We build industrial robot arms and keep them running under service contracts, so we pay for most repairs ourselves. We need a servo motor, complete with pinion and holding brake, to turn the base axis through the arm's existing gearbox.

1. Volume is 3,000 a year, for new arms and spares. Aim for €700 each, including the share of tooling.
2. It gives 5 N·m continuously at 3,000 rpm and 15 N·m for one second, from our 230 V drive, in air of 40 °C on a gearbox at 60 °C.
3. The gearbox has a 74 H7 bore, 30 mm deep, in a flat face, and four M8 threads at 90° on a 125 mm circle. Its wheel needs a pinion of normal module 1.25, 11 teeth, 20° pressure angle, 20° left-hand helix and +0.3 profile shift, with teeth 63 to 83 mm ahead of that face.
4. Gear oil stands against the motor and must stay in the gearbox. Outside there is workshop dust and splashing.
5. With power off it holds 6.5 N·m, even when worn. It releases on 24 V at no more than 1 A.
6. Bearing rating life is 30,000 hours at rated torque and speed.
7. It fits a space 300 mm long, 125 mm wide and 185 mm high, open on the side where the cables arrive, and weighs at most 8 kg, so one fitter can lift it.
8. Both cables arrive from one side and end in size 3A hoods (21 × 21 mm inserts): one with five poles and earth, one with eight poles. The cabinet reads a resolver (7 V, 10 kHz) and a PTC thermistor, and expects a commutation offset of 1.5708 rad.
9. Our bench must be able to change the position sensor, brake and rear bearing without cutting a wire.

The designer's answer:

**What the gear wheel does to the shaft**

The pinion's pitch diameter is 1.25 × 11 / cos 20° = 14.6 mm. At 15 N·m the teeth push with 15 / 0.0073 = 2,050 N. With the separating force that makes 2,200 N across the shaft, plus 2,050 × tan 20° = 750 N along it, reversing with the torque. All of this acts 73 mm ahead of the flange. At 5 N·m the forces are a third: about 730 N and 250 N. The overhang sizes the front bearing and shaft; the continuous 5 N·m sizes the winding.

**5 N·m inside 300 mm**

The stator is 88 mm outside, 49.4 mm in the bore and 70 mm long. At 5 N·m the air gap carries a shear of 5 / (2π × 0.0245² × 0.07) = 19 kPa, which suits permanent magnets. A naturally cooled induction motor manages about 10 kPa, so its stack would be about 133 mm long and the motor about 334 mm. It loses on length.

Twelve slots, eight poles and a coil round each tooth keep the end turns within 9.5 mm of the stack. Each tooth has 42 turns of 0.85 mm wire. I estimate 200 V between lines at 3,000 rpm, which fits under 230 V, and 5.4 A at rated torque when hot.

The rotor carries 24 bonded N42UH magnets under a 0.2 mm glass band, with 0.5 mm of free gap. Cogging repeats every 15°, so the three magnet rows are stepped by 5°. One sheet with three key notches does this, so the rotor needs only one die. The motors use about a million stator and rotor sheets a year, which justifies progressive dies.

**Front bearing fixed, brake inside the span**

The front bearing sits in the flange and boss, centred 0.5 mm ahead of the flange face, and the rear one 146 mm behind it. At rated torque the front bearing carries 730 × (1 + 72.5 / 146.3) = 1.1 kN. A 6305 (20.6 kN) gives (20.6 / 1.1)³ × 10⁶ / (60 × 3,000) = 36,500 h. A 6205 (14 kN) gives 11,500 h and loses. The thrust, 250 N from the gear and 65 N from a wave spring at the rear, is 0.29 of the radial load; with C3 clearance that adds nothing to the rating load.

The brake could go behind the rear bearing, where it is easier to reach. That shortens the span to about 118 mm, raises the load to 1.18 kN and cuts the life to about 29,600 h, just short of the target. The brake therefore lies between rotor and rear bearing.

The front bearing takes thrust both ways, between shoulders, a circlip and a retainer with six M3 screws. The 6203 at the rear floats against a wave spring.

**A pinion too small to bore**

The root circle is 12.3 mm. A bored pinion on an 8 mm shaft would leave 2.1 mm under the teeth, and 2,200 N at 10 mm would bend that shaft to 440 MPa. Teeth cut on the shaft itself would tie a piece 267 mm long to case-hardening steel, and one spoilt tooth would scrap it all. That works against the price.

So the 16MnCr5 pinion has a solid 12 mm stem, pressed 22 mm into a 42CrMo4 shaft. The same load bends the stem to 130 MPa before its notch factor. The 0.035 mm grip presses with about 215 MPa and holds some 94 N·m at a friction of 0.1. A spring pin locks it.

The shaft's highest nominal bending stress is in its 18 mm neck: 2,200 N × 41.7 mm gives 160 MPa.

**Holding the arm with the supply off**

Six springs of 105 N clamp a friction disc between armature and fixed plate. Two faces at 28 mm mean radius hold 2 × 630 × 0.35 × 0.028 = 12 N·m. I size for a friction of 0.22 and 0.1 mm of wear, where the springs still give about 613 N and the brake holds 7.5 N·m.

The air gap is only 0.12 mm, so a 20 W coil is enough: 20 / 24 = 0.83 A. Three ground spacers set the gap and guide the armature. The disc slides on a square hub that is keyed and pressed on the shaft.

**A body that leaves room for the M8 bolts**

The bolt centres lie 44.2 mm from the axis in both directions. A plain 98 mm square would cover them, so the corners are notched down to a 95 mm round. This section is constant over the stator's length, so the housing is a 6063 extrusion, bored and milled.

Front shield, rear housing and cover change section along the shaft. They are A356 gravity die castings. Milling them from solid turns most of the metal into chips, and pressure dies cost more to spread over 3,000. Cast iron would add about 1.5 kg to the three and break the 8 kg limit.

The stator is shrunk in with 0.09 mm of grip. Aluminium outgrows steel by that much after 0.09 / (88 × 11.5 × 10⁻⁶) = 89 K, so heat-conducting epoxy bonds the seat as well, and a key clocks the stack.

**Oil in front, wires behind**

A fluororubber lip seal runs on a 24 mm track ahead of the front bearing. The track must be hardened, which isn't in the model yet. An 84 × 3 O-ring seals the flange face. O-rings close the housing joints and gaskets the connector plates.

The cables arrive from one side, so both bought connectors lie flat and open that way. Upright, connector, hood and cable bend would have to share the 75 mm above the plates. Phase and brake leads rise through a window under the front one. Resolver and thermistor leads reach the rear one through the cover, with slack loops so the cover can be drawn off. Brake, resolver and thermistor leads each have a keyed plug.

**Building it, and opening it again**

The wound stator drops into the hot housing. The rotor is built complete with pinion, brake and rear bearing. It enters from behind, its 48.4 mm band passing the 49.4 mm bore, and is pressed into the front bearing, whose inner ring stands on a tube. No press force crosses the balls.

The rear housing slips over brake and bearing, and three screws from behind hold the brake. The resolver follows. Slots in its clamp allow 4° each way for setting the offset.

For service, cover and resolver come off first, then the rear housing. The brake's plug is parted under the power plate, and the thermistor's socket passes the housing's 6 mm lead hole. The brake's own socket is 3.6 mm thick, but only 3.4 mm is open between the connection board and the window's rear edge, so the window must reach 1 mm farther back. The rear bearing must come off before the brake, so a brake change should include a new bearing. A tool screwed to the shaft's tail thread draws it on, which keeps that force off the front bearing's balls.

**Against the brief**

1. Price: not costed; parts, labour and the tooling share must be added up against €700 before release. Castings, extrusion, single-die rotor sheets and the separate pinion serve it.
2. Torque and speed: to be tested. I estimate a winding at about 100 °C at the rating. At 15 N·m, 230 V should last only to about 2,600 rpm. I must still ask whether the peak is needed at 3,000 rpm; if so, the coils need fewer turns and the drive more current.
3. Gearbox fit: met, with a 74 h7 pilot 26 mm long, the bolt circle and the tooth data as given. The shaft tilts an estimated 3.7 mrad at peak, so the flanks are crowned; contact is to be tested.
4. Sealing: to be tested.
5. Brake: holding met by calculation, 7.5 N·m when worn; current met, 0.83 A. Release when hot and worn is to be tested. The braked shaft can rock about 0.7°.
6. Bearing life: met, 36,500 h at the front with C3 clearance; the rear carries a third of the load. Grease life is to be tested.
7. Size and mass: met, 271 mm long, 110 mm wide, 164 mm high at the top of the latch's swing, and 7.06 kg.
8. Connections: met, with size 3A connectors of five poles and earth and of eight poles, both opening to one side, a 7 V, 10 kHz resolver and a PTC thermistor; the offset is set on each motor.
9. Service: met for resolver and rear bearing. The brake stays open until the window is lengthened, and each brake costs a rear bearing.

Fatigue at the pinion's stem, the neck and the front circlip groove under reversing peaks is also to be tested.

design.py (build123d, millimetres) builds the pieces and their assembly, and ends with product, the parts list, where each made piece names the folder of its shop programs. Its other words: bodies: what moves as one, the first standing still; joins: how the copies of a body hold; joints: a tree, each at 0 in the pose drawn; after: joints that move first; holds_by: the pair that keeps a setting, or hand, or load; flexible: thin and springy; stops: copies that meet at the end of a range; springs: their two ends; cables: drawn only; order: each copy with the way it comes from, and how far; show: about six seconds of the product at work; stands: false if it is held, hung or bolted down; mounted: what a wall, door or bench holds; beside: lies by the product; part_of: the larger machine; in_place: wound, tied or threaded where it sits; yearly: how many are made in a year; spec: the ratings, loads, sizes and flows of such a product; drives: what moves each axis; tolerances: datums, sizes and fits that matter, by piece. Part 1 of 3:

FILE: design.py
"""Axis-1 servo motor of an industrial arm: 5 N m, with holding brake, resolver and helical pinion."""

from math import acos, cos, degrees, hypot, pi, radians, sin, sqrt, tan

from build123d import *


# Round pieces are built about their own Z. A station is a place along the shaft:
# 0 on the flange face, positive toward the pinion.
LEAD_IN = 0.5
SPIGOT_PLAY = 0.04
NIP = 0.15  # how far a clamped ring stands out of its seat
TAP_DRILL = {3: 2.5, 4: 3.3}
CLEARANCE = {3: 3.4, 4: 4.5}
PITCH = {3: 0.5, 4: 0.7}
SINK_D = 6.8  # seat of an ISO 10642 M3 head
DRILL_POINT = 140
CAST_STOCK, CAST_DRAFT, MOULD_DRAFT = 1, 2, 1
RISER_PAD_D, RISER_PAD_H, RISER_WEB = 60, 2, 5  # on the web that shuts a cast bearing bore; both are turned away

# Front shield
FLANGE_W, FLANGE_T, FLANGE_CLIP = 110, 11, 8.5
SHAFT_HEIGHT = FLANGE_W / 2
BOLT_CIRCLE, BOLT_HOLE = 125, 9  # four M8 bolts into the gearbox
PILOT_D, PILOT_L, PILOT_LEAD = 74, 26, 1  # h7
GROOVE_OD, GROOVE_W, GROOVE_DEPTH = 90, 5, 2.3  # for an O-ring 84 x 3
WELL_OD, WELL_ID, WELL_DEPTH = 64, 52, 10
WELL_RIB_T, WELL_RIB_SUNK = 5, 4
SEAL_SHAFT, SEAL_D, SEAL_W, SEAL_SUNK = 24, 40, 7, 0.5  # DIN 3760 AS 24 x 40 x 7
THROAT_D = 36
FRONT_BORE, FRONT_OD, FRONT_W, FRONT_AT = 25, 62, 17, -8  # bearing 6305
FRONT_RELIEF_D, FRONT_RECESS_D, FRONT_FLOOR = 55, 80, FRONT_AT + NIP
RECESS_FLARE = 1.5  # keeps the spigot 3 mm from the end turns
RETAINER_D, RETAINER_T, RETAINER_CIRCLE, RETAINER_SCREWS = 78, 2.5, 69, 6
RETAINER_THREAD = 7
FRONT_SCREW_AT, FRONT_SINK_D, FRONT_SINK_DEPTH = (28, 45), 8, 4.5

# Stator housing
BODY_W, BODY_FLAT, BODY_ROUND, BODY_EDGE, BODY_L = 98, 64, 95, 2, 120
BODY_BACK = -FLANGE_T - BODY_L
STATOR_SEAT, STATOR_LEDGE_D = 88, 86.6  # H7
SPIGOT_L, SPIGOT_ROOT, SPIGOT_LAND, SPIGOT_GROOVE = 5, 85.7, 1, 2.5  # for an O-ring 85 x 1.5
MOUTH_LEAD = 1.1  # eases the O-ring into the bore
FRONT_THREAD, REAR_THREAD, PLATE_THREAD = 11, 8.5, 7
WINDOW_W, WINDOW_SPAN, WINDOW_R = 14, (-6, 24), 3.5  # lead window
EARTH_POCKET_END, EARTH_POCKET_DEPTH, EARTH_Y = -23, 4.5, -18
LUG_T, LOCK_WASHER = 0.8, (3.2, 6, 0.4)  # DIN 6798 A

# Rear housing
LUG_L, REAR_L, EAR_R = 9, 16, 3.5
COVER_AT = BODY_BACK - REAR_L
REAR_SCREW_AT, REAR_SINK_D, REAR_SINK_DEPTH = (-27, 44), 7.5, 4.2
REAR_RECESS_D, REAR_RECESS_DEPTH = 80.1, 8  # centres the brake
REAR_BORE, REAR_OD, REAR_W, WAVE_ROOM = 17, 40, 12, 2  # bearing 6203
REAR_FLOAT = 0.8  # between the outer ring and the brake body
REAR_THROAT_D = 32
COVER_SPIGOT_D, COVER_SPIGOT_L = 80, 2.5
COVER_GROOVE_D, COVER_GROOVE_W, COVER_GROOVE_DEPTH = 86.5, 2.5, 1.15  # for an O-ring 85 x 1.5
DRUM_D, DRUM_END, RESOLVER_SEAT, RESOLVER_FLANGE = 66, 30, 52.4, 5  # size 21 resolver
RESOLVER_SEAT_L = RESOLVER_FLANGE - NIP
CLAMP_CIRCLE, CLAMP_T, CLAMP_THREAD, CLAMP_ANGLE = 59, 2, 7, 90
CLAMP_TRIM = 4  # degrees each way, for setting the commutation
MOUNT_CIRCLE, MOUNT_ANGLE, MOUNT_THREAD, MOUNT_SINK_D, MOUNT_SINK_DEPTH = 70, 30, 7.5, 8, 4.2  # the brake's screws, from behind
LEAD_ANGLE, LEAD_R, LEAD_HOLE = 75, 35, 6  # straight way of the thermistor leads; their socket passes the hole
GROMMET_BORE, GROMMET_L, GROMMET_HEAD = 1.8, 4, (7.5, 1)
GROMMET_SUNK = GROMMET_HEAD[1] + 0.2

# Cover
COVER_D, COVER_L, COVER_RIM, COVER_EDGE, COVER_DRAFT = 77.5, 41, 5, 2, 1
COVER_WALL = 3.5
PEDESTAL_W, PEDESTAL_TOP = 38, 50
PEDESTAL_BORE, BAY_W, BAY_R = 22, 28, 38.5  # the bay under the pedestal lets the thermistor leads in
PEDESTAL_MID = -(COVER_L + COVER_RIM) / 2

# Connector plates and label
PLATE_T, PLATE_EDGE, GASKET_T, GASKET_GAP = 5, 0.8, 1, 0.8
POWER_AT, POWER_PLATE, POWER_SCREWS, POWER_FOOT_Y, POWER_CORNER = -103.5, (46, 55), (38, 45), 16, 3
SIGNAL_AT, SIGNAL_PLATE, SIGNAL_SCREWS, SIGNAL_CORNER = COVER_AT + PEDESTAL_MID, (36, 38), (27, 29), 1.5
PORT_W, PORT_R = 16, 4
POWER_FLOOR = SHAFT_HEIGHT + BODY_W / 2 + GASKET_GAP
SIGNAL_FLOOR = SHAFT_HEIGHT + PEDESTAL_TOP + GASKET_GAP
LABEL, LABEL_T, LABEL_AT = (45, 32), 0.2, -48.5

# Connectors of size 3A: 21 x 21 insert, foot with two M3 at 30. Y runs back from the insert's face.
FOOT_PITCH, FOOT_T, FOOT_EAR_R, FOOT_GASKET = 30, 3.5, 3.2, 0.5
SEAL_SQUEEZE = 0.2  # share of a connector seal's free thickness
SHELL_W, SHELL_R, SHELL_WALL, SHELL_FRONT, MOUTH_Z = 24, 2.5, 2, 5.5, 16
POWER_REACH, POWER_SHELL_L, POWER_NOSE, SIGNAL_REACH = 40.5, 64, 11, 33.5
INSERT_W, INSERT_COLLAR, INSERT_L, INSERT_ROOM, INSERT_DEPTH, INSERT_SCREW_Y = 22, 4, 24, 17.5, 11, 18
POWER_PINS = [(-6, 4), (0, 5.5), (6, 4), (-6, -4), (0, -4), (6, -4)]  # U, earth, V, W, brake +, brake -
SIGNAL_PINS = [(-5, -5), (0, -5), (-5, 0), (0, 0), (-5, 5), (5, 5), (5, 0), (5, -5)]
POWER_PIN_D, SIGNAL_PIN_D, PIN_SUNK = 2.5, 1.6, 1
INSERT_NOTCH = (2.5, 2, 1.2)  # in the signal insert's collar, over its key
PIVOT_Y, PIVOT_D, LATCH_T, LATCH_PLAY = 12.5, 3.5, 1, 0.2
LATCH_BACK, LATCH_BRIDGE, LATCH_TAB_W = 9, (14.9, 24), 16
LATCH_SLOT, LATCH_SLOT_W = [(3, 15), (3.5, 9), (1.5, 4)], 1.6
POWER_HOOK, SIGNAL_HOOK, HOOK_W, SLEEVE_L = ((-15, 14), 27, 15), ((-9.5, 10.5), 50, 11), 4, 13  # tip, slope, length
LATCH_LEAN, LATCH_SWING, SLEEVE_GRIP = 15, 60, 0.1

# Stator: 12 slots
SLOTS, FIRST_TOOTH = 12, 45
STATOR_D, STATOR_BORE, STATOR_SHEET, STATOR_SHEETS = 88.09, 49.4, 0.35, 200
STACK_L = round(STATOR_SHEET * STATOR_SHEETS, 2)
STACK_FRONT = -26
STACK_BACK = STACK_FRONT - STACK_L
TOOTH_W, TOOTH_TIP, TOOTH_ROOT, SLOT_MOUTH, SLOT_R = 7, 26.4, 38.5, 3, 0.6
PEG_CIRCLE, PEG_HOLE, PEG_D, PEG_L, PEGS = 82, 2.5, 2.3, 3, 4
STATOR_KEY, STATOR_KEY_R, STATOR_KEY_AT, STATOR_KEY_PLAY = (5, 5, 10), 42.4, -89, 0.05  # DIN 6885 A, under the power plate
STATOR_KEY_ANGLE = FIRST_TOOTH + 360 / SLOTS  # behind the second tooth
LINER_T, LINER_LIP, LINER_OVER = 0.25, 1.3, 2.5
WEDGE_T, WEDGE_OVER = 0.5, 5.5
INSULATOR_D, INSULATOR_H, INSULATOR_WALL, CAP_H, CAP_R, INSULATOR_PLAY = 86, 9.5, 1.5, 3.5, 1, 0.1
CHEEK_IN_W, CHEEK_OUT_W = 10, 14
COIL_SPAN, COIL_GAP, WIRE_D, TAIL_AT = (27.2, 38), 1, 0.85, (36.6, 5)  # 42 turns a tooth; the winding needle passes in the gap
BOARD_D, BOARD_BORE, BOARD_T, TAIL_HOLE = 86, 52, 1.6, 1.2
PHASE_PAD_R, PHASE_HOLE, BOARD_NOTCH_ANGLE, BOARD_NOTCH_W = 40, 1.6, 120, 4
BOARD_AT = STACK_BACK - INSULATOR_H
BEAD, BEAD_AT = (5, 3.5, 1.8), 30
BEAD_TEETH = [BOARD_NOTCH_ANGLE + 360 / SLOTS * (k - 1.5) for k in range(3)]  # one coil of each phase

# Rotor: 8 poles
POLES, MAGNET_ROWS = 8, 3
ROTOR_SHEET, ROW_SHEETS, ROTOR_BORE, CORE_D = 0.5, 47, 28, 45
ROW_L = ROTOR_SHEET * ROW_SHEETS
CORE_L = ROW_L * MAGNET_ROWS
SKEW = 5  # from row to row: a third of the 15 degree cogging period, which it cancels
ROW_NOTCHES = [3 * 360 / POLES - SKEW, 0, 5 * 360 / POLES + SKEW]  # each row lies on the key with another of the sheet's three notches
CORE_HOLE_CIRCLE, CORE_HOLE = 36, 3
MAGNET_BED, MAGNET_W, MAGNET_T, MAGNET_EDGE, MAGNET_L, BAND_T = 20, 14.6, 4, 2, 23.2, 0.2
CORE_KEY, CORE_KEY_SUNK, CORE_NOTCH_TO, CORE_KEY_PLAY = (4, 4, 70), 2.5, 15.8, 0.05
RING_D, RING_T = 46, 4

# Pinion
MODULE, TEETH, HELIX, SHIFT, BACKLASH, PRESSURE_ANGLE = 1.25, 11, -20, 0.3, 0.08, 20  # left hand
CROWN = 0.035  # each flank falls away so far toward both ends, since the shaft tilts 3.7 mrad at peak torque
PINION_AT, TEETH_L, TIP_CHAMFER, TIP_CENTRE = 63, 20, 1, (6.5, 2.5, 7)  # centre hole: mouth, pilot, depth
PITCH_D = MODULE * TEETH / cos(radians(HELIX))
TIP_D = PITCH_D + 2 * MODULE * (1 + SHIFT)
ROOT_D = TIP_D - 4.5 * MODULE
STEM_D, STEM_L, STEM_GRIP, STEM_ROOT_R = 12, 22, 0.035, 1
PIN_D, PIN_L, PIN_AT, PIN_SUNK_IN = 4, 12, 46, 0.5  # locks the stem near its end, where it hardly bends
PIN_WALL, PIN_SLOT, PIN_GRIP = 0.8, 0.4, 0.04  # ISO 8752

# Brake: spring-applied, 7.5 N m or more, released by 24 V
BRAKE_AT = BODY_BACK - REAR_RECESS_DEPTH
REAR_AT = BRAKE_AT - REAR_FLOAT - REAR_W
BRAKE_D, BRAKE_BORE, BRAKE_L, BRAKE_CIRCLE = 80, 26, 16, 71
BRAKE_COIL_ID, BRAKE_COIL_OD, BRAKE_COIL_DEPTH = 42, 62, 11
SPRINGS, SPRING_D, SPRING_WIRE, SPRING_COILS, SPRING_FREE, SPRING_DEPTH, SPRING_POCKET = 6, 7, 1.3, 5.5, 16.6, 12.8, 7.4
SPACER_ANGLE, SPACER_D, SPACER_BORE, SPACER_THREAD = 90, 6, 3.2, 6.5
AIR_GAP = 0.12  # set within 0.02 by the ground spacers; the disc is worn out at 0.22
ARMATURE_T, DISC_T, BRAKE_PLATE_T, BRAKE_PLATE_BORE, FACE_STOCK = 4.8, 4, 2.8, 49, 0.1
GUIDE_D, CHANNEL_W, CHANNEL_R, COIL_WAY_R = 6.1, 6, 36, 33
DISC_D, LINING_ID, DISC_WEB, DISC_STOCK = 62, 50, 3.4, 0.3
DISC_BOSS_D, DISC_BOSS_L, DISC_CORNER, DISC_FUNNEL = 47, 9, 4, 1.8
HUB_AT, HUB_L, HUB_D, HUB_FLATS, HUB_BORE, HUB_PLAY = -117.3, 16, 40, 32, 22, 0.1
HUB_NOSE_D, HUB_NOSE_L = 31, 2.5  # a cone that enters the disc at any angle and centres it
HUB_KEY, HUB_KEY_SUNK, KEYWAY_TO = (6, 6, 14), 3.5, 13.8  # DIN 6885 A
SPACER_L = round(AIR_GAP + ARMATURE_T + DISC_T, 2)
SPRING_L = round(SPRING_DEPTH + AIR_GAP, 2)
BRAKE_FACE = BRAKE_AT + BRAKE_L
DISC_AT = BRAKE_FACE + AIR_GAP + ARMATURE_T

# Resolver, size 21
RESOLVER_AT = BODY_BACK - DRUM_END + RESOLVER_SEAT_L
RESOLVER_D, RESOLVER_BODY_D, RESOLVER_L = 52.37, 48, 22
RESOLVER_BORE, RESOLVER_ROTOR_D, RESOLVER_ROTOR_L = 12.7, 30, 21
RESOLVER_KEY, RESOLVER_KEY_SUNK = (3, 3, 10), 1.8  # DIN 6885 A
RESOLVER_KEY_AT = RESOLVER_AT - RESOLVER_ROTOR_L / 2
CLAMP_AT = RESOLVER_AT - RESOLVER_FLANGE - CLAMP_T
TERMINAL_ANGLE, TERMINAL_R, TERMINAL_AT, RESOLVER_POLES = 270, 26, -17, 6  # the socket on the resolver's side

# Inner plugs and sockets, 1.25 mm pitch
POLE_PITCH, SOCKET_T, SOCKET_L, SOCKET_WALL, PLUG_NOSE, PLUG_GRIP = 1.25, 3.6, 7, 0.5, 4, 3
BRAKE_SOCKET_Z, THERMISTOR_SOCKET_ANGLE = 100, 48

# Shaft
NECK_D, FLARE_R = 18, 5
SHANK_AT, SHANK_D, SHANK_CHAMFER = 38, 22, 1
SHANK_ROOT_R = 1.5
STEM_BORE_L, STEM_RELIEF_D, STEM_RELIEF_W, STEM_DRILL = 23, 12.4, 1.5, 11
COLLAR_D, BRAKE_NECK_D, TAIL_SHOULDER_D = 32, 21.5, 16
BEARING_GRIP, CORE_GRIP, HUB_GRIP, TAIL_PLAY = 0.01, 0.04, 0.03, 0.02
FRONT_SEAT_LIMITS = (0.002, 0.011)  # 25 k5
FRONT_CLIP, REAR_CLIP = (23.9, 1.2), (16.2, 1)  # DIN 471: groove diameter and thickness
CENTRE_DEPTH = 3  # 60 degree centre for the grinder
TAIL_THREAD, TAIL_PITCH, TAIL_RELIEF_D, TAIL_RELIEF_W, TAIL_END = 10, 0.75, 8.8, 2, -183.5
NUT_AT = RESOLVER_AT - RESOLVER_ROTOR_L

SPARE_RING, SPARE_AT = (84, 3), (-140, -114)

CAP_HEAD = {3: (5.5, 3, 2.5), 4: (7, 4, 3)}  # ISO 4762: head diameter, height, key
UP = (Align.CENTER, Align.CENTER, Align.MIN)
DOWN = (Align.CENTER, Align.CENTER, Align.MAX)


def polar(radius, angle):
    return radius * cos(radians(angle)), radius * sin(radians(angle))


def turned(point, angle):
    x, y = point
    c, s = polar(1, angle)
    return x * c - y * s, x * s + y * c


def round_about(diameter, count, start=0):
    return [polar(diameter / 2, start + 360 / count * k) for k in range(count)]


def pinwheel(point):
    return [turned(point, 90 * k) for k in range(4)]


def corners(size):
    return [(i * size[0] / 2, j * size[1] / 2) for i in (-1, 1) for j in (-1, 1)]


def lean(depth, angle):
    return depth * tan(radians(angle))


def outline(points, plane=Plane.XY):
    """A face through (x, y) points; a third number rounds that corner."""
    with BuildSketch(plane) as face:
        with BuildLine():
            Polyline(*[p[:2] for p in points], close=True)
        make_face()
        for x, y, radius in (p for p in points if len(p) == 3):
            fillet(face.vertices().sort_by_distance((x, y, 0))[0], radius)
    return face.sketch


def half_section(points):
    """A face through (radius, z) points, to be revolved about Z."""
    return outline(points, Plane.XZ)


def drilled_depth(size, thread):
    return thread + 3 * PITCH[size]


def tapped_hole(size, thread):
    """A blind tapped hole that goes down from z = 0."""
    core, depth = TAP_DRILL[size] / 2, drilled_depth(size, thread)
    with BuildPart() as hole:
        revolve(half_section([(0, 0), (size / 2, 0), (size / 2, -thread), (core, -thread), (core, -depth), (0, -depth - lean(core, 90 - DRILL_POINT / 2))]), Axis.Z)
    return hole.part


def key_outline(size):
    """A round-ended key, or its seat, lying along Y; size is width, height and length."""
    with BuildSketch() as face:
        SlotOverall(size[2], size[0], rotation=90)
    return face.sketch


def parallel_key(size):
    """Along Z, standing on x = 0."""
    with BuildPart() as key:
        extrude(Plane.YZ * key_outline(size), size[1])
    return key.part


def body_outline():
    """Four flats, with the corners notched down to a round for the mounting bolts."""
    with BuildSketch() as face:
        RectangleRounded(BODY_W, BODY_FLAT, BODY_EDGE)
        RectangleRounded(BODY_FLAT, BODY_W, BODY_EDGE)
        Circle(BODY_ROUND / 2)
        fillet([v for v in face.vertices() if abs(hypot(v.X, v.Y) - BODY_ROUND / 2) < 0.01], 1)
    return face.sketch


def rim_outline(diameter):
    """A round with four ears for the cover screws."""
    reach, angle = Vector(FRONT_SCREW_AT).length, Vector(1, 0).get_angle(Vector(FRONT_SCREW_AT))
    with BuildSketch() as face:
        Circle(diameter / 2)
        with PolarLocations(reach - 5, 4, angle):
            SlotCenterToCenter(10, 2 * EAR_R)
        fillet([v for v in face.vertices() if abs(hypot(v.X, v.Y) - diameter / 2) < 0.01], 1.5)
    return face.sketch


def spigot_profile(face, way):
    """Outside of a housing spigot with its O-ring groove, from the joint face to its end."""
    r, root = (STATOR_SEAT - SPIGOT_PLAY) / 2, SPIGOT_ROOT / 2
    steps = [(r, 0), (r, SPIGOT_LAND), (root, SPIGOT_LAND), (root, SPIGOT_LAND + SPIGOT_GROOVE), (r, SPIGOT_LAND + SPIGOT_GROOVE), (r, SPIGOT_L - LEAD_IN), (r - LEAD_IN, SPIGOT_L)]
    return [(radius, face + way * z) for radius, z in steps]


def front_shield_casting():
    """The shield as it leaves the gravity die, parted at the back of the flange. Its bore is cored from the front, and shut by the riser's pad."""
    s, back, top = CAST_STOCK, -FLANGE_T - CAST_STOCK, PILOT_L + CAST_STOCK
    end, floor, pad = back - SPIGOT_L, FRONT_FLOOR - s, RISER_PAD_D / 2
    side, waist = lean(WELL_DEPTH, 4), THROAT_D / 2 - s
    with BuildPart() as casting:
        with BuildSketch(Plane.XY.offset(back)) as plate:
            Rectangle(FLANGE_W, FLANGE_W)
            chamfer(plate.vertices(), FLANGE_CLIP)
        extrude(amount=FLANGE_T + 2 * s, taper=CAST_DRAFT)
        boss, spigot = PILOT_D / 2 + s, STATOR_SEAT / 2 + s
        revolve(half_section([(0, top), (boss, top), (boss + lean(PILOT_L, CAST_DRAFT), s, 3), (spigot + 2, s), (spigot + 2, back), (spigot + 0.2, back, 1.5), (spigot, end), (0, end)]), Axis.Z)
        recess, web = FRONT_RECESS_D / 2 - s, floor - RISER_PAD_H + RISER_WEB
        revolve(half_section([(0, end), (recess, end), (recess - 0.5, floor, 3), (pad + 0.2, floor, 1.5), (pad, floor - RISER_PAD_H), (0, floor - RISER_PAD_H)]), Axis.Z, mode=Mode.SUBTRACT)
        revolve(half_section([(0, web), (waist - lean(top - web, CAST_DRAFT), web, 3), (waist, top), (0, top)]), Axis.Z, mode=Mode.SUBTRACT)
        with BuildPart(mode=Mode.SUBTRACT):
            well_floor = PILOT_L - WELL_DEPTH
            revolve(half_section([(WELL_ID / 2, top), (WELL_ID / 2 + side, well_floor, 1.5), (WELL_OD / 2 - side, well_floor, 1.5), (WELL_OD / 2, top)]), Axis.Z)
            with BuildSketch(Plane.XY.offset(well_floor - 1)):
                with PolarLocations((WELL_ID + WELL_OD) / 4, 4, 45):
                    Rectangle(WELL_OD - WELL_ID, WELL_RIB_T + 1)
            extrude(amount=WELL_DEPTH - WELL_RIB_SUNK + 1, taper=4, mode=Mode.SUBTRACT)
    return casting.part


def front_recess_profile():
    """The flared mouth of the recess, from the spigot's end inward."""
    recess, end = FRONT_RECESS_D / 2, -FLANGE_T - SPIGOT_L
    return [(recess + RECESS_FLARE, end), (recess, end + RECESS_FLARE)]


def front_bore_profile():
    """Bearing seat and throat, from the recess floor to the seal's shoulder."""
    seat, shoulder = FRONT_OD / 2, FRONT_AT + FRONT_W
    return [(seat + LEAD_IN, FRONT_FLOOR), (seat, FRONT_FLOOR + LEAD_IN), (seat, shoulder), (FRONT_RELIEF_D / 2, shoulder), (FRONT_RELIEF_D / 2, shoulder + 1), (THROAT_D / 2, shoulder + 1), (THROAT_D / 2, PILOT_L - SEAL_SUNK - SEAL_W)]


def make_front_shield():
    pilot, seal = PILOT_D / 2, SEAL_D / 2
    with BuildPart() as shield:
        add(front_shield_casting())
        revolve(half_section([
            (FLANGE_W, 0), (FLANGE_W, -FLANGE_T), *spigot_profile(-FLANGE_T, -1), *front_recess_profile(), (FRONT_RECESS_D / 2, FRONT_FLOOR, 1), *front_bore_profile(),
            (seal, PILOT_L - SEAL_SUNK - SEAL_W), (seal, PILOT_L - LEAD_IN), (seal + LEAD_IN, PILOT_L), (pilot - PILOT_LEAD, PILOT_L), (pilot, PILOT_L - PILOT_LEAD), (pilot, 0, 0.4)]), Axis.Z, mode=Mode.INTERSECT)
        face = shield.faces().filter_by(Plane.XY).filter_by_position(Axis.Z, -0.01, 0.01).sort_by(SortBy.AREA)[-1]
        chamfer(face.outer_wire().edges(), LEAD_IN)
        with BuildSketch():
            Circle(GROOVE_OD / 2)
            Circle(GROOVE_OD / 2 - GROOVE_W, mode=Mode.SUBTRACT)
        extrude(amount=-GROOVE_DEPTH, mode=Mode.SUBTRACT)
        with PolarLocations(BOLT_CIRCLE / 2, 4, 45):
            CounterSinkHole(BOLT_HOLE / 2, BOLT_HOLE / 2 + 0.3, counter_sink_angle=90)
        with Locations(*pinwheel(FRONT_SCREW_AT)):
            CounterBoreHole(CLEARANCE[4] / 2, FRONT_SINK_D / 2, FRONT_SINK_DEPTH)
        with Locations(*[Location((x, y, FRONT_FLOOR), (180, 0, 0)) for x, y in round_about(RETAINER_CIRCLE, RETAINER_SCREWS)]):
            add(tapped_hole(3, RETAINER_THREAD), mode=Mode.SUBTRACT)
    return shield.part


def housing_bore_profile():
    """From the back face (z = 0) to the front; the stack stops on the ledge."""
    seat, ledge, z = STATOR_SEAT / 2, STATOR_LEDGE_D / 2, STACK_FRONT - BODY_BACK
    return [(seat + LEAD_IN, 0), (seat, MOUTH_LEAD), (seat, z), (ledge, z), (ledge, z + 6), (seat, z + 8), (seat, BODY_L - MOUTH_LEAD), (seat + LEAD_IN, BODY_L)]


def make_stator_housing():
    top = Plane((0, BODY_W / 2, POWER_AT - BODY_BACK), x_dir=(0, 0, 1), z_dir=(0, 1, 0))
    with BuildPart() as housing:
        extrude(body_outline(), BODY_L)
        revolve(half_section([(0, 0), *housing_bore_profile(), (0, BODY_L)]), Axis.Z, mode=Mode.SUBTRACT)
        with Locations(*[(x, y, BODY_L) for x, y in pinwheel(FRONT_SCREW_AT)]):
            add(tapped_hole(4, FRONT_THREAD), mode=Mode.SUBTRACT)
        with Locations(*[Location((x, y, 0), (180, 0, 0)) for x, y in pinwheel(REAR_SCREW_AT)]):
            add(tapped_hole(4, REAR_THREAD), mode=Mode.SUBTRACT)
        for start, depth in ((EARTH_POCKET_END, EARTH_POCKET_DEPTH), (WINDOW_SPAN[0], BODY_W / 4)):
            with BuildSketch(top):
                with Locations((0, (start + WINDOW_SPAN[1]) / 2)):
                    RectangleRounded(WINDOW_W, WINDOW_SPAN[1] - start, WINDOW_R)
            extrude(amount=-depth, mode=Mode.SUBTRACT)
        with Locations(top):
            with Locations(*corners(POWER_SCREWS)):
                add(tapped_hole(3, PLATE_THREAD), mode=Mode.SUBTRACT)
            with Locations((0, EARTH_Y)):
                Hole(3 / 2, BODY_W / 4)
        extrude(Pos(0, 0, STATOR_KEY_AT - BODY_BACK) * Rot(0, 0, STATOR_KEY_ANGLE) * (Plane.YZ * key_outline(STATOR_KEY)), BODY_W, mode=Mode.SUBTRACT)
    return housing.part


def rear_housing_casting():
    """The rear housing as it leaves the gravity die, parted at its joint face. It thickens toward the riser's pad, which shuts its bore."""
    s, top = CAST_STOCK, SPIGOT_L + CAST_STOCK
    floor, face, end = -REAR_RECESS_DEPTH + s, -REAR_L - s, -DRUM_END - s
    step, seat_floor = face - COVER_SPIGOT_L, end + RESOLVER_SEAT_L
    with BuildPart() as casting:
        extrude(Pos(0, 0, s) * body_outline(), -LUG_L - s, taper=CAST_DRAFT)
        extrude(Pos(0, 0, -LUG_L) * rim_outline(BODY_ROUND - 1), face + LUG_L, taper=CAST_DRAFT)
        spigot, pilot, drum = STATOR_SEAT / 2 + s, COVER_SPIGOT_D / 2 + s, DRUM_D / 2
        revolve(half_section([(0, top), (spigot, top), (spigot + 0.2, s), (pilot + 0.1, face), (pilot, step), (drum, step), (drum - 0.4, end), (0, end)]), Axis.Z)
        recess, pad, throat, seat = REAR_RECESS_D / 2 - s, RISER_PAD_D / 2, REAR_THROAT_D / 2 - s, RESOLVER_SEAT / 2 - s
        revolve(half_section([(0, top), (recess, top), (recess - 0.5, floor, 3), (pad + 0.2, floor, 1.5), (pad, floor + RISER_PAD_H), (0, floor + RISER_PAD_H)]), Axis.Z, mode=Mode.SUBTRACT)
        web = floor + RISER_PAD_H - RISER_WEB
        revolve(half_section([(0, web), (throat - 0.5, web, 3), (throat, seat_floor, 1.5), (seat - 0.3, seat_floor, 1.5), (seat, end), (0, end)]), Axis.Z, mode=Mode.SUBTRACT)
    return casting.part


def rear_front_profile():
    """Brake recess, bearing seat and throat, from the spigot's end inward."""
    recess, bore, floor = REAR_RECESS_D / 2, REAR_OD / 2, -REAR_RECESS_DEPTH
    shoulder = floor - REAR_FLOAT - REAR_W - WAVE_ROOM
    return [(recess + LEAD_IN, SPIGOT_L), (recess, SPIGOT_L - LEAD_IN), (recess, floor), (bore + LEAD_IN, floor), (bore, floor - LEAD_IN), (bore, shoulder), (REAR_THROAT_D / 2, shoulder), (REAR_THROAT_D / 2, RESOLVER_SEAT_L - DRUM_END)]


def make_rear_housing():
    seat, pilot, step = RESOLVER_SEAT / 2, (COVER_SPIGOT_D - SPIGOT_PLAY) / 2, -REAR_L - COVER_SPIGOT_L
    with BuildPart() as housing:
        add(rear_housing_casting())
        revolve(half_section([
            (BODY_W, 0), *spigot_profile(0, 1), *rear_front_profile(), (seat, RESOLVER_SEAT_L - DRUM_END), (seat, LEAD_IN - DRUM_END), (seat + LEAD_IN, -DRUM_END),
            (DRUM_D / 2 + 0.1, -DRUM_END), (DRUM_D / 2 + 0.1, step), (pilot - LEAD_IN, step), (pilot, step + LEAD_IN), (pilot, -REAR_L), (BODY_W, -REAR_L)]), Axis.Z, mode=Mode.INTERSECT)
        with BuildSketch(Plane.XY.offset(-REAR_L)):
            Circle((COVER_GROOVE_D + COVER_GROOVE_W) / 2)
            Circle((COVER_GROOVE_D - COVER_GROOVE_W) / 2, mode=Mode.SUBTRACT)
        extrude(amount=COVER_GROOVE_DEPTH, mode=Mode.SUBTRACT)
        with Locations(*[Location((x, y, -LUG_L), (180, 0, 0)) for x, y in pinwheel(REAR_SCREW_AT)]):
            CounterBoreHole(CLEARANCE[4] / 2, REAR_SINK_D / 2, REAR_SINK_DEPTH)
        with Locations(*[Location((x, y, -REAR_L), (180, 0, 0)) for x, y in pinwheel(FRONT_SCREW_AT)]):
            add(tapped_hole(3, RETAINER_THREAD + 1), mode=Mode.SUBTRACT)
        with Locations(*[Location((x, y, -DRUM_END), (180, 0, 0)) for x, y in round_about(CLAMP_CIRCLE, 3, CLAMP_ANGLE)]):
            add(tapped_hole(3, CLAMP_THREAD), mode=Mode.SUBTRACT)
        with Locations(*[Location((x, y, step), (180, 0, 0)) for x, y in round_about(MOUNT_CIRCLE, 3, MOUNT_ANGLE)]):
            CounterBoreHole(CLEARANCE[4] / 2, MOUNT_SINK_D / 2, MOUNT_SINK_DEPTH)
        with Locations(Location((*polar(LEAD_R, LEAD_ANGLE), step), (180, 0, 0))):
            CounterBoreHole(LEAD_HOLE / 2, MOUNT_SINK_D / 2, GROMMET_SUNK)
    return housing.part


def cover_room():
    """The cover's hollow, as the core forms it."""
    mouth, end = COVER_D / 2 - COVER_WALL + 0.3, COVER_WALL - COVER_L
    with BuildPart() as room:
        revolve(half_section([(0, CAST_STOCK), (mouth, CAST_STOCK), (mouth - lean(COVER_L, CAST_DRAFT), end, 1.5), (0, end)]), Axis.Z)
        with BuildSketch(Plane.XY.offset(CAST_STOCK)) as bay:
            Circle(BAY_R)
            Rectangle(BAY_W, COVER_D, align=(Align.CENTER, Align.MIN), mode=Mode.INTERSECT)
            fillet(bay.vertices().group_by(Axis.Y)[-1], 3)
        extrude(amount=end + 2 - CAST_STOCK, taper=CAST_DRAFT)
    return room.part


def pedestal_room(beyond=0):
    """The lead passage through the pedestal, as the slide forms it."""
    top, depth = PEDESTAL_TOP + 3 + beyond, PEDESTAL_TOP / 2 + 1 + beyond
    with BuildPart() as room:
        with BuildSketch(Plane.ZX.offset(top)):
            with Locations((PEDESTAL_MID, 0)):
                Circle(PEDESTAL_BORE / 2 + lean(beyond, CAST_DRAFT))
        extrude(amount=-depth, taper=CAST_DRAFT)
    return room.part


def cover_casting():
    """The cover as it leaves the gravity die, parted at the back of its rim."""
    top = PEDESTAL_TOP + CAST_STOCK + lean(COVER_L - COVER_RIM, COVER_DRAFT)
    with BuildPart() as casting:
        with BuildSketch(Plane.XY.offset(-COVER_RIM)) as cup:
            Circle(COVER_D / 2)
            Rectangle(PEDESTAL_W, top, align=(Align.CENTER, Align.MIN))
            fillet([v for v in cup.vertices() if abs(abs(v.X) - PEDESTAL_W / 2) < 0.01 and v.Y < top - 1], 2.5)
        extrude(amount=COVER_RIM - COVER_L, taper=COVER_DRAFT)
        fillet([e for e in casting.edges().group_by(Axis.Z)[0] if e.center().Y < PEDESTAL_TOP], COVER_EDGE)
        extrude(Pos(0, 0, -COVER_RIM) * rim_outline(BODY_ROUND), COVER_RIM + CAST_STOCK, taper=CAST_DRAFT)
        root, blend = COVER_D / 2, 1.5
        revolve(half_section([(0, -1), (root + 2, -1), (root + 2, -COVER_RIM), (root, -COVER_RIM, blend), (root - 0.3, -COVER_RIM - 2), (0, -COVER_RIM - 2)]), Axis.Z)
        add(cover_room(), mode=Mode.SUBTRACT)
        add(pedestal_room(), mode=Mode.SUBTRACT)
    return casting.part


def make_cover():
    top = Plane((0, PEDESTAL_TOP, PEDESTAL_MID), x_dir=(0, 0, 1), z_dir=(0, 1, 0))
    seat, depth = COVER_SPIGOT_D / 2, COVER_SPIGOT_L + 0.2
    with BuildPart() as cover:
        add(cover_casting())
        revolve(half_section([(0, 2), (BODY_W, 2), (BODY_W, 0), (seat + LEAD_IN, 0), (seat, -LEAD_IN), (seat, -depth), (0, -depth)]), Axis.Z, mode=Mode.SUBTRACT)
        with Locations(*pinwheel(FRONT_SCREW_AT)):
            Hole(CLEARANCE[3] / 2)
        with Locations(top):
            Box(COVER_L + 1, PEDESTAL_W + 1, 2, align=UP, mode=Mode.SUBTRACT)
            with Locations(*corners(SIGNAL_SCREWS)):
                add(tapped_hole(3, PLATE_THREAD), mode=Mode.SUBTRACT)
    return cover.part


def plate_outline(size, corner, port_y):
    with BuildSketch() as face:
        RectangleRounded(*size, corner)
        with Locations((0, port_y)):
            RectangleRounded(PORT_W, PORT_W, PORT_R, mode=Mode.SUBTRACT)
    return face.sketch


def foot_screws(y):
    return [(-FOOT_PITCH / 2, y), (FOOT_PITCH / 2, y)]


def make_power_plate():
    with BuildPart() as plate:
        extrude(plate_outline(POWER_PLATE, POWER_CORNER, POWER_FOOT_Y), PLATE_T)
        chamfer(plate.faces().sort_by(Axis.Z)[-1].outer_wire().edges(), PLATE_EDGE)
        with Locations(*corners(POWER_SCREWS)):
            Hole(CLEARANCE[3] / 2)
        with Locations(*foot_screws(POWER_FOOT_Y)):
            Hole(3 / 2)
    return plate.part


def make_signal_plate():
    with BuildPart() as plate:
        extrude(plate_outline(SIGNAL_PLATE, SIGNAL_CORNER, 0), PLATE_T)
        with Locations(*[(x, y, PLATE_T) for x, y in corners(SIGNAL_SCREWS)]):
            CounterSinkHole(CLEARANCE[3] / 2, SINK_D / 2, counter_sink_angle=90)
        with Locations(*foot_screws(0)):
            Hole(3 / 2)
    return plate.part


def power_gasket_opening():
    """Length, middle and corner radius of the opening over the earth pocket and lead window."""
    end = POWER_FOOT_Y + PORT_W / 2
    return end - EARTH_POCKET_END, (end + EARTH_POCKET_END) / 2, PORT_R


def make_power_gasket():
    length, middle, radius = power_gasket_opening()
    with BuildPart() as gasket:
        with BuildSketch():
            RectangleRounded(*POWER_PLATE, POWER_CORNER)
            with Locations((0, middle)):
                RectangleRounded(PORT_W, length, radius, mode=Mode.SUBTRACT)
            with Locations(*corners(POWER_SCREWS)):
                Circle(CLEARANCE[3] / 2, mode=Mode.SUBTRACT)
        extrude(amount=GASKET_T)
    return gasket.part


def make_signal_gasket():
    with BuildPart() as gasket:
        with BuildSketch():
            RectangleRounded(*SIGNAL_PLATE, SIGNAL_CORNER)
            Circle(PEDESTAL_BORE / 2 - 1, mode=Mode.SUBTRACT)
            with Locations(*corners(SIGNAL_SCREWS)):
                Circle(CLEARANCE[3] / 2, mode=Mode.SUBTRACT)
        extrude(amount=GASKET_T)
    return gasket.part


def make_label():
    with BuildPart() as label:
        with BuildSketch():
            RectangleRounded(*LABEL, 1)
        extrude(amount=LABEL_T)
    return label.part


def slot_side(t, gap):
    """Half width, at t along a tooth, of what stays gap short of the slot's middle."""
    return lean(t, 180 / SLOTS) - gap / cos(pi / SLOTS)


def across_slot(points):
    """Points beside the tooth on X, then their images beside the next tooth; the last lies on the slot's middle."""
    return points + [(*turned((p[0], -p[1]), 360 / SLOTS), *p[2:]) for p in points[-2::-1]]


def slot_corners():
    start = STATOR_BORE / 2 - 2
    return across_slot([
        (start, slot_side(start, SLOT_MOUTH / 2)), (TOOTH_TIP, slot_side(TOOTH_TIP, SLOT_MOUTH / 2), 0.2),
        (TOOTH_TIP, TOOTH_W / 2, SLOT_R), (TOOTH_ROOT, TOOTH_W / 2, SLOT_R), (TOOTH_ROOT, slot_side(TOOTH_ROOT, 0), SLOT_R)])


def key_notch_corners(play=STATOR_KEY_PLAY):
    floor, mouth, half = STATOR_KEY_R - 0.2, STATOR_D / 2 + 0.6, (STATOR_KEY[0] + play) / 2
    return [turned(p, STATOR_KEY_ANGLE - FIRST_TOOTH) for p in ((floor, -half), (mouth, -half), (mouth, half), (floor, half))]


def make_stator_lamination():
    with BuildPart() as lamination:
        with BuildSketch():
            Circle(STATOR_D / 2)
            Circle(STATOR_BORE / 2, mode=Mode.SUBTRACT)
            with PolarLocations(0, SLOTS):
                add(outline(slot_corners()), mode=Mode.SUBTRACT)
            with PolarLocations(PEG_CIRCLE / 2, PEGS):
                Circle(PEG_HOLE / 2, mode=Mode.SUBTRACT)
            add(outline(key_notch_corners()), mode=Mode.SUBTRACT)
        extrude(amount=STATOR_SHEET)
    return lamination.part


def liner_corners(inset):
    """The slot's wall, moved inset into the slot; it runs round the tooth tips and down into the mouth."""
    tip, root, side, r = TOOTH_TIP + inset, TOOTH_ROOT - inset, TOOTH_W / 2 + inset, SLOT_R - inset
    lip, mouth = TOOTH_TIP - LINER_LIP, SLOT_MOUTH / 2 - inset
    return across_slot([(lip, slot_side(lip, mouth)), (tip, slot_side(tip, mouth), 0.2 + inset), (tip, side, r), (root, side, r), (root, slot_side(root, 0), r)])


def make_slot_liner():
    with BuildPart() as liner:
        extrude(outline(liner_corners(0) + liner_corners(LINER_T)[::-1]), STACK_L + 2 * LINER_OVER, dir=(0, 0, 1))
    return liner.part


def make_slot_wedge():
    """A tee: its foot lies on both lips of the liner and shuts the slot, and its fin parts the two phases."""
    under, edge, end = TOOTH_TIP + LINER_T, TOOTH_W / 2 + SLOT_R, COIL_SPAN[1]
    top, fin = under + WEDGE_T, WEDGE_T / 2
    with BuildPart() as wedge:
        extrude(outline(across_slot([
            (under, slot_side(under, SLOT_MOUTH / 2 - LINER_T)), (under, edge), (top, edge), (top, slot_side(top, fin)),
            (end - fin, slot_side(end - fin, fin)), (end, slot_side(end, 0))])), STACK_L + 2 * WEDGE_OVER, dir=(0, 0, 1))
    return wedge.part


def make_end_insulator():
    """Lies on the stack at z = 0: a cap on each tooth between two cheeks that hold the coil. The liners lap over the caps."""
    inner, outer, wall = TOOTH_TIP - INSULATOR_PLAY, TOOTH_ROOT + INSULATOR_PLAY, INSULATOR_WALL
    half = TOOTH_W / 2 - INSULATOR_PLAY
    with BuildPart() as insulator:
        with BuildSketch():
            Circle(INSULATOR_D / 2)
            RegularPolygon(outer + 0.2, SLOTS, major_radius=False, rotation=180 / SLOTS, mode=Mode.SUBTRACT)
            add(outline(key_notch_corners(play=1)), mode=Mode.SUBTRACT)
        extrude(amount=wall)
        with BuildSketch():
            with PolarLocations(inner - wall / 2, SLOTS):
                Rectangle(wall, CHEEK_IN_W)
            with PolarLocations(outer + wall / 2, SLOTS):
                Rectangle(wall, CHEEK_OUT_W)
        extrude(amount=INSULATOR_H, taper=MOULD_DRAFT)
        for k in range(SLOTS):
            across = Plane.YZ.offset(inner - wall / 2).rotated((0, 0, 360 / SLOTS * k))
            across.origin = polar(inner - wall / 2, 360 / SLOTS * k)
            extrude(outline([(-half, 0), (half, 0), (half, CAP_H, CAP_R), (-half, CAP_H, CAP_R)], across), outer - inner + wall, dir=across.z_dir)
        with BuildSketch():
            with PolarLocations((inner + outer) / 2, SLOTS):
                RectangleRounded(outer - inner - 1, 2 * (half - wall), 0.8)
        extrude(amount=CAP_H - wall, taper=2 * MOULD_DRAFT, mode=Mode.SUBTRACT)
        with PolarLocations(PEG_CIRCLE / 2, PEGS):
            Cone(PEG_D / 2 - 0.1, PEG_D / 2, PEG_L, align=DOWN)
    return insulator.part


def coil_build(t):
    """Thickness of the winding at t along the tooth."""
    return slot_side(t, COIL_GAP) - TOOTH_W / 2 - LINER_T


def make_coil():
    """One tooth's winding about the middle of the stack, with its two tails through the board."""
    width, length = TOOTH_W + 2 * LINER_T, STACK_L + 2 * CAP_H
    with BuildPart() as coil:
        for t in COIL_SPAN:
            with BuildSketch(Plane.YZ.offset(t)):
                RectangleRounded(width + 2 * coil_build(t), length + 2 * coil_build(t), CAP_R + coil_build(t))
        loft(ruled=True)
        with BuildSketch(Plane.YZ):
            RectangleRounded(width, length, CAP_R)
        extrude(amount=TOOTH_ROOT, mode=Mode.SUBTRACT)
        with Locations(*[(TAIL_AT[0], side * TAIL_AT[1], -length / 2) for side in (-1, 1)]):
            Cylinder(WIRE_D / 2, INSULATOR_H - CAP_H + BOARD_T + 0.8, align=DOWN)
    return coil.part


def tail_places():
    """Start and end of each coil on the board."""
    return [[turned((TAIL_AT[0], side * TAIL_AT[1]), FIRST_TOOTH + 360 / SLOTS * k) for side in (-1, 1)] for k in range(SLOTS)]


def phase_angles():
    return [FIRST_TOOTH + 360 / SLOTS * (k - 0.5) for k in range(3)]


def make_connection_board():
    with BuildPart() as board:
        with BuildSketch():
            Circle(BOARD_D / 2)
            Circle(BOARD_BORE / 2, mode=Mode.SUBTRACT)
            with PolarLocations(BOARD_D / 2, 1, BOARD_NOTCH_ANGLE):
                Circle(BOARD_NOTCH_W / 2 + 1, mode=Mode.SUBTRACT)
            with Locations(*[place for pair in tail_places() for place in pair]):
                Circle(TAIL_HOLE / 2, mode=Mode.SUBTRACT)
            with Locations(*[polar(PHASE_PAD_R, angle) for angle in phase_angles()]):
                Circle(PHASE_HOLE / 2, mode=Mode.SUBTRACT)
        extrude(amount=BOARD_T)
    return board.part


def make_thermistor():
    with BuildPart() as bead:
        Box(*BEAD, align=DOWN)
        fillet(bead.edges().filter_by(Axis.Z), 1.2)
    return bead.part


def shaft_profile():
    """(radius, station) of the shank, and of all behind the neck; the neck with its two blends runs between them."""
    c, shank, track = LEAD_IN, SHANK_D / 2, SEAL_SHAFT / 2
    front, rear = (FRONT_BORE + BEARING_GRIP) / 2, (REAR_BORE + BEARING_GRIP) / 2
    core, hub, tail = (ROTOR_BORE + CORE_GRIP) / 2, (HUB_BORE + HUB_GRIP) / 2, (RESOLVER_BORE - TAIL_PLAY) / 2
    front_clip, rear_clip = FRONT_AT + FRONT_W, REAR_AT
    flare_at = PILOT_L + 1
    ring_at, relief_at = STACK_FRONT + RING_T, NUT_AT + TAIL_RELIEF_W - c
    nose = [(shank - SHANK_CHAMFER, PINION_AT), (shank, PINION_AT - SHANK_CHAMFER), (shank, SHANK_AT + c), (shank - c, SHANK_AT)]
    rest = [
        (track - c, flare_at), (track, flare_at - 1.5), (track, front_clip + 4.5), (front, front_clip + 3),
        (front, front_clip + FRONT_CLIP[1] + 0.1), (FRONT_CLIP[0] / 2, front_clip + FRONT_CLIP[1] + 0.1), (FRONT_CLIP[0] / 2, front_clip), (front, front_clip),
        (front, FRONT_AT), (COLLAR_D / 2 - c, FRONT_AT), (COLLAR_D / 2, FRONT_AT - c), (COLLAR_D / 2, ring_at), (core, ring_at),
        (core, HUB_AT + HUB_L + 1), (core - c, HUB_AT + HUB_L), (hub, HUB_AT + HUB_L), (hub, HUB_AT), (BRAKE_NECK_D / 2, HUB_AT - 1), (BRAKE_NECK_D / 2, REAR_AT + REAR_W), (rear, REAR_AT + REAR_W),
        (rear, rear_clip), (REAR_CLIP[0] / 2, rear_clip), (REAR_CLIP[0] / 2, rear_clip - REAR_CLIP[1] - 0.1), (rear, rear_clip - REAR_CLIP[1] - 0.1),
        (rear, RESOLVER_AT + 1.5), (TAIL_SHOULDER_D / 2, RESOLVER_AT), (tail, RESOLVER_AT), (tail, relief_at + c), (tail - c, relief_at),
        (TAIL_RELIEF_D / 2, relief_at), (TAIL_RELIEF_D / 2, relief_at - TAIL_RELIEF_W), (TAIL_THREAD / 2, relief_at - TAIL_RELIEF_W), (TAIL_THREAD / 2, TAIL_END + c), (TAIL_THREAD / 2 - c, TAIL_END)]
    return nose, rest


def neck_ends():
    """Where the neck leaves the shank's root and the flare."""
    nose, rest = shaft_profile()
    neck, (flare, flare_at) = NECK_D / 2, rest[0]
    return (neck, SHANK_AT - SHANK_ROOT_R), (neck, flare_at + sqrt(FLARE_R**2 - (FLARE_R - flare + neck) ** 2))


def stem_bore_profile():
    """From the mouth, which clears the root of the pinion's stem, to the drill's point; a relief lets the grinding wheel out."""
    bore, relief, core, floor = STEM_D / 2, STEM_RELIEF_D / 2, STEM_DRILL / 2, PINION_AT - STEM_BORE_L
    return [(bore + STEM_ROOT_R, PINION_AT), (bore, PINION_AT - lean(STEM_ROOT_R, 60)), (bore, floor + STEM_RELIEF_W), (relief, floor + STEM_RELIEF_W), (relief, floor),
            (core, floor), (core, floor - LEAD_IN), (0, floor - LEAD_IN - lean(core, 90 - DRILL_POINT / 2))]


def keyseats():
    """Key, station and floor radius of the seats for core, brake hub and resolver. All lie on +X, which ties the resolver's zero to the magnets."""
    return [(CORE_KEY, STACK_FRONT - CORE_L / 2, ROTOR_BORE / 2 - CORE_KEY_SUNK), (HUB_KEY, HUB_AT + HUB_L / 2, HUB_BORE / 2 - HUB_KEY_SUNK),
            (RESOLVER_KEY, RESOLVER_KEY_AT, RESOLVER_BORE / 2 - RESOLVER_KEY_SUNK)]


def pin_hole():
    """Through one wall of the shank and into the stem, from +X, about z = 0."""
    floor, r = SHANK_D / 2 - PIN_SUNK_IN - PIN_L - 1, PIN_D / 2
    with BuildPart() as hole:
        revolve(outline([(SHANK_D, 0), (SHANK_D, r), (floor, r), (floor - lean(r, 31), 0)]), Axis.X)
    return hole.part

def make_shaft():
    (nose, rest), neck = shaft_profile(), neck_ends()
    bore, centre = stem_bore_profile(), lean(CENTRE_DEPTH, 30)
    with BuildPart() as shaft:
        with BuildSketch(Plane.XZ):
            with BuildLine():
                Polyline(*bore[::-1], *nose)
                RadiusArc(nose[-1], neck[0], -SHANK_ROOT_R)
                Line(*neck)
                RadiusArc(neck[1], rest[0], -FLARE_R)
                Polyline(*rest, (centre, TAIL_END), (0, TAIL_END + CENTRE_DEPTH), bore[-1])
            make_face()
        revolve(axis=Axis.Z)
        for size, station, floor in keyseats():
            extrude(Pos(floor, 0, station) * (Plane.YZ * key_outline(size)), COLLAR_D, mode=Mode.SUBTRACT)
        with Locations((0, 0, PIN_AT)):
            add(pin_hole(), mode=Mode.SUBTRACT)
    return shaft.part


def recess_corners():
    half = MAGNET_W / 2 + 0.05
    return [(MAGNET_BED, -half), (CORE_D / 2 + 2, -half), (CORE_D / 2 + 2, half), (MAGNET_BED, half)]


def core_notch_corners():
    half, start = (CORE_KEY[0] + CORE_KEY_PLAY) / 2, ROTOR_BORE / 2 - 1
    return [(start, -half), (CORE_NOTCH_TO, -half, 0.2), (CORE_NOTCH_TO, half, 0.2), (start, half)]


def make_rotor_lamination():
    with BuildPart() as lamination:
        with BuildSketch():
            Circle(CORE_D / 2)
            Circle(ROTOR_BORE / 2, mode=Mode.SUBTRACT)
            with Locations(*[Rot(0, 0, angle) for angle in ROW_NOTCHES]):
                add(outline(core_notch_corners()), mode=Mode.SUBTRACT)
            with PolarLocations(0, POLES):
                add(outline(recess_corners()), mode=Mode.SUBTRACT)
            with PolarLocations(CORE_HOLE_CIRCLE / 2, POLES, 180 / POLES):
                Circle(CORE_HOLE / 2, mode=Mode.SUBTRACT)
        extrude(amount=ROTOR_SHEET)
    return lamination.part


def make_magnet():
    half = MAGNET_W / 2
    with BuildPart() as magnet:
        with BuildSketch():
            with BuildLine():
                Polyline((MAGNET_EDGE, half), (0, half), (0, -half), (MAGNET_EDGE, -half))
                ThreePointArc((MAGNET_EDGE, -half), (MAGNET_T, 0), (MAGNET_EDGE, half))
            make_face()
        extrude(amount=MAGNET_L / 2, both=True)
    return magnet.part


def ring(bore, outside, length, bore_lead=0, outside_lead=0):
    """A plain ring that stands on z = 0, with chamfers at both ends."""
    with BuildPart() as part:
        with BuildSketch():
            Circle(outside / 2)
            Circle(bore / 2, mode=Mode.SUBTRACT)
        extrude(amount=length)
        for diameter, lead in ((bore, bore_lead), (outside, outside_lead)):
            if lead:
                chamfer([e for e in part.edges().filter_by(GeomType.CIRCLE) if abs(2 * e.radius - diameter) < 0.001], lead)
    return part.part


def make_magnet_band():
    bore = 2 * (MAGNET_BED + MAGNET_T)
    return ring(bore, bore + 2 * BAND_T, CORE_L)


def make_balancing_ring():
    return ring(ROTOR_BORE, RING_D, RING_T, LEAD_IN, 0.3)


def tooth_gap(ease):
    """The gap between two teeth in the transverse plane, about +X, with both flanks eased by so much."""
    involute = lambda angle: tan(angle) - angle
    transverse = acos(1 / hypot(1, tan(radians(PRESSURE_ANGLE)) / cos(radians(HELIX))))
    base = PITCH_D / 2 * cos(transverse)
    tooth = (pi / 2 + 2 * SHIFT * tan(radians(PRESSURE_ANGLE))) / TEETH - (BACKLASH + 2 * ease) / PITCH_D + involute(transverse)
    radii = [base + (TIP_D / 2 + 0.2 - base) * (k / 6) ** 1.5 for k in range(7)]
    angles = [degrees(pi / TEETH - tooth + involute(acos(base / r))) for r in radii]
    with BuildSketch() as gap:
        with BuildLine():
            for side in (-1, 1):
                Spline(*[polar(r, side * a) for r, a in zip(radii, angles)])
                Line(polar(base, side * angles[0]), polar(ROOT_D / 2 + 0.4, side * angles[0]))
            ThreePointArc(polar(ROOT_D / 2 + 0.4, -angles[0]), (ROOT_D / 2, 0), polar(ROOT_D / 2 + 0.4, angles[0]))
            ThreePointArc(polar(radii[-1], -angles[-1]), (radii[-1], 0), polar(radii[-1], angles[-1]))
        make_face()
    return gap.sketch.face()


def pinion_profile():
    """Stem and gear blank as (radius, z), each from its free end; the teeth begin at z = 0."""
    stem, tip, c = (STEM_D + STEM_GRIP) / 2, TIP_D / 2, TIP_CHAMFER
    return [(stem - LEAD_IN, -STEM_L), (stem, 1 - STEM_L), (stem, 0, STEM_ROOT_R), (tip, 0)], [(tip - c, TEETH_L), (tip, TEETH_L - c)]


def make_pinion():
    """The stem is thinner than the root circle, so that the hob runs out over it."""
    stem, blank = pinion_profile()
    mouth, pilot, depth = TIP_CENTRE[0] / 2, TIP_CENTRE[1] / 2, TIP_CENTRE[2]
    centre = [(mouth, TEETH_L), (pilot, TEETH_L - lean(mouth - pilot, 60)), (pilot, TEETH_L - depth), (0, TEETH_L - depth - lean(pilot, 90 - DRILL_POINT / 2))]
    levels = [-2 + (TEETH_L + 4) * k / 6 for k in range(7)]
    with BuildPart() as gap:
        loft([Pos(0, 0, z) * Rot(0, 0, degrees(lean(z, HELIX) / (PITCH_D / 2))) * tooth_gap(CROWN * (2 * z / TEETH_L - 1) ** 2) for z in levels])
    with BuildPart() as pinion:
        revolve(half_section([(0, -STEM_L), *stem, *blank[::-1], *centre]), Axis.Z)
        with PolarLocations(0, TEETH, 180 / TEETH):
            add(gap.part, mode=Mode.SUBTRACT)
        with Locations((0, 0, PIN_AT - PINION_AT)):
            add(pin_hole(), mode=Mode.SUBTRACT)
    return pinion.part


def make_pinion_pin():
    """A slotted spring pin. Free, it is 4.5 across; it is drawn a little into the hole that it presses on."""
    with BuildPart() as pin:
        add(ring(PIN_D - 2 * PIN_WALL, PIN_D + PIN_GRIP, PIN_L, 0, LEAD_IN))
        Box(PIN_D, PIN_SLOT, PIN_L, align=(Align.MIN, Align.CENTER, Align.MIN), mode=Mode.SUBTRACT)
    return pin.part


def make_bearing_retainer():
    with BuildPart() as retainer:
        add(ring(FRONT_RELIEF_D, RETAINER_D, RETAINER_T))
        with PolarLocations(RETAINER_CIRCLE / 2, RETAINER_SCREWS):
            Hole(CLEARANCE[3] / 2)
    return retainer.part


def make_resolver_clamp():
    """Its notch clocks the resolver by the socket; its slots let both turn a little."""
    with BuildPart() as clamp:
        with BuildSketch():
            Circle(DRUM_D / 2 + 0.5)
            Circle(RESOLVER_BODY_D / 2 + 0.25, mode=Mode.SUBTRACT)
            with PolarLocations(CLAMP_CIRCLE / 2, 3, CLAMP_ANGLE):
                SlotCenterToCenter(lean(CLAMP_CIRCLE, CLAMP_TRIM), CLEARANCE[3], rotation=90, mode=Mode.SUBTRACT)
            with PolarLocations(RESOLVER_BODY_D / 2, 1, TERMINAL_ANGLE):
                RectangleRounded(2 * (TERMINAL_R + SOCKET_T / 2 + 1) - RESOLVER_BODY_D, SOCKET_L + 0.3, 1, mode=Mode.SUBTRACT)
        extrude(amount=CLAMP_T)
    return clamp.part


def make_lead_grommet():
    """Its head lies under z = 0; its neck is squeezed into the rear housing. The slit that takes it over the leads is shut"""
    bore, neck, (head, height) = GROMMET_BORE / 2, (LEAD_HOLE + SLEEVE_GRIP) / 2, GROMMET_HEAD
    with BuildPart() as grommet:
        revolve(half_section([(bore, -height), (head / 2, -height, 0.5), (head / 2, 0), (neck, 0), (neck, GROMMET_L - LEAD_IN), (neck - 0.3, GROMMET_L), (bore, GROMMET_L)]), Axis.Z)
    return grommet.part


def notches(radius, width, count, start):
    """Round-ended notches that open outward from that radius."""
    with BuildSketch() as face:
        with PolarLocations(radius + 5, count, start):
            SlotCenterToCenter(10, width)
    return face.sketch


def make_brake_body():
    with BuildPart() as body:
        add(ring(BRAKE_BORE, BRAKE_D, BRAKE_L, LEAD_IN, LEAD_IN))
        with BuildSketch(Plane.XY.offset(BRAKE_L)):
            Circle(BRAKE_COIL_OD / 2)
            Circle(BRAKE_COIL_ID / 2, mode=Mode.SUBTRACT)
        extrude(amount=-BRAKE_COIL_DEPTH, mode=Mode.SUBTRACT)
        extrude(notches(COIL_WAY_R, CHANNEL_W, 1, LEAD_ANGLE), BRAKE_L, mode=Mode.SUBTRACT)
        with Locations((0, 0, BRAKE_L)):
            with PolarLocations(BRAKE_CIRCLE / 2, SPRINGS):
                Hole(SPRING_POCKET / 2, SPRING_DEPTH)
            with PolarLocations(BRAKE_CIRCLE / 2, 3, SPACER_ANGLE):
                add(tapped_hole(3, SPACER_THREAD), mode=Mode.SUBTRACT)
        with Locations(*[Location((x, y, 0), (180, 0, 0)) for x, y in round_about(MOUNT_CIRCLE, 3, MOUNT_ANGLE)]):
            add(tapped_hole(4, MOUNT_THREAD), mode=Mode.SUBTRACT)
    return body.part


def make_brake_coil():
    return ring(BRAKE_COIL_ID + 0.1, BRAKE_COIL_OD - 0.1, BRAKE_COIL_DEPTH - 0.6)


def brake_plate_outline(bore):
    """Notched for the leads."""
    with BuildSketch() as face:
        Circle(BRAKE_D / 2)
        Circle(bore / 2, mode=Mode.SUBTRACT)
        add(notches(CHANNEL_R, CHANNEL_W, 1, LEAD_ANGLE), mode=Mode.SUBTRACT)
    return face.sketch


def make_armature():
    with BuildPart() as armature:
        extrude(brake_plate_outline(BRAKE_BORE), ARMATURE_T)
        with PolarLocations(BRAKE_CIRCLE / 2, 3, SPACER_ANGLE):
            Hole(GUIDE_D / 2)
    return armature.part


def make_brake_plate():
    with BuildPart() as plate:
        extrude(brake_plate_outline(BRAKE_PLATE_BORE), BRAKE_PLATE_T)
        with Locations((0, 0, BRAKE_PLATE_T)):
            with PolarLocations(BRAKE_CIRCLE / 2, 3, SPACER_ANGLE):
                CounterSinkHole(CLEARANCE[3] / 2, SINK_D / 2, counter_sink_angle=90)
    return plate.part


def make_brake_spacer():
    return ring(SPACER_BORE, SPACER_D, SPACER_L, 0, 0.3)


def make_brake_spring():
    return ring(SPRING_D - 2 * SPRING_WIRE, SPRING_D, SPRING_L)


def disc_opening(z, stock=0):
    width = HUB_FLATS + HUB_PLAY - 2 * stock
    with BuildSketch(Plane.XY.offset(z)) as face:
        RectangleRounded(width, width, DISC_CORNER - stock)
    return face.sketch
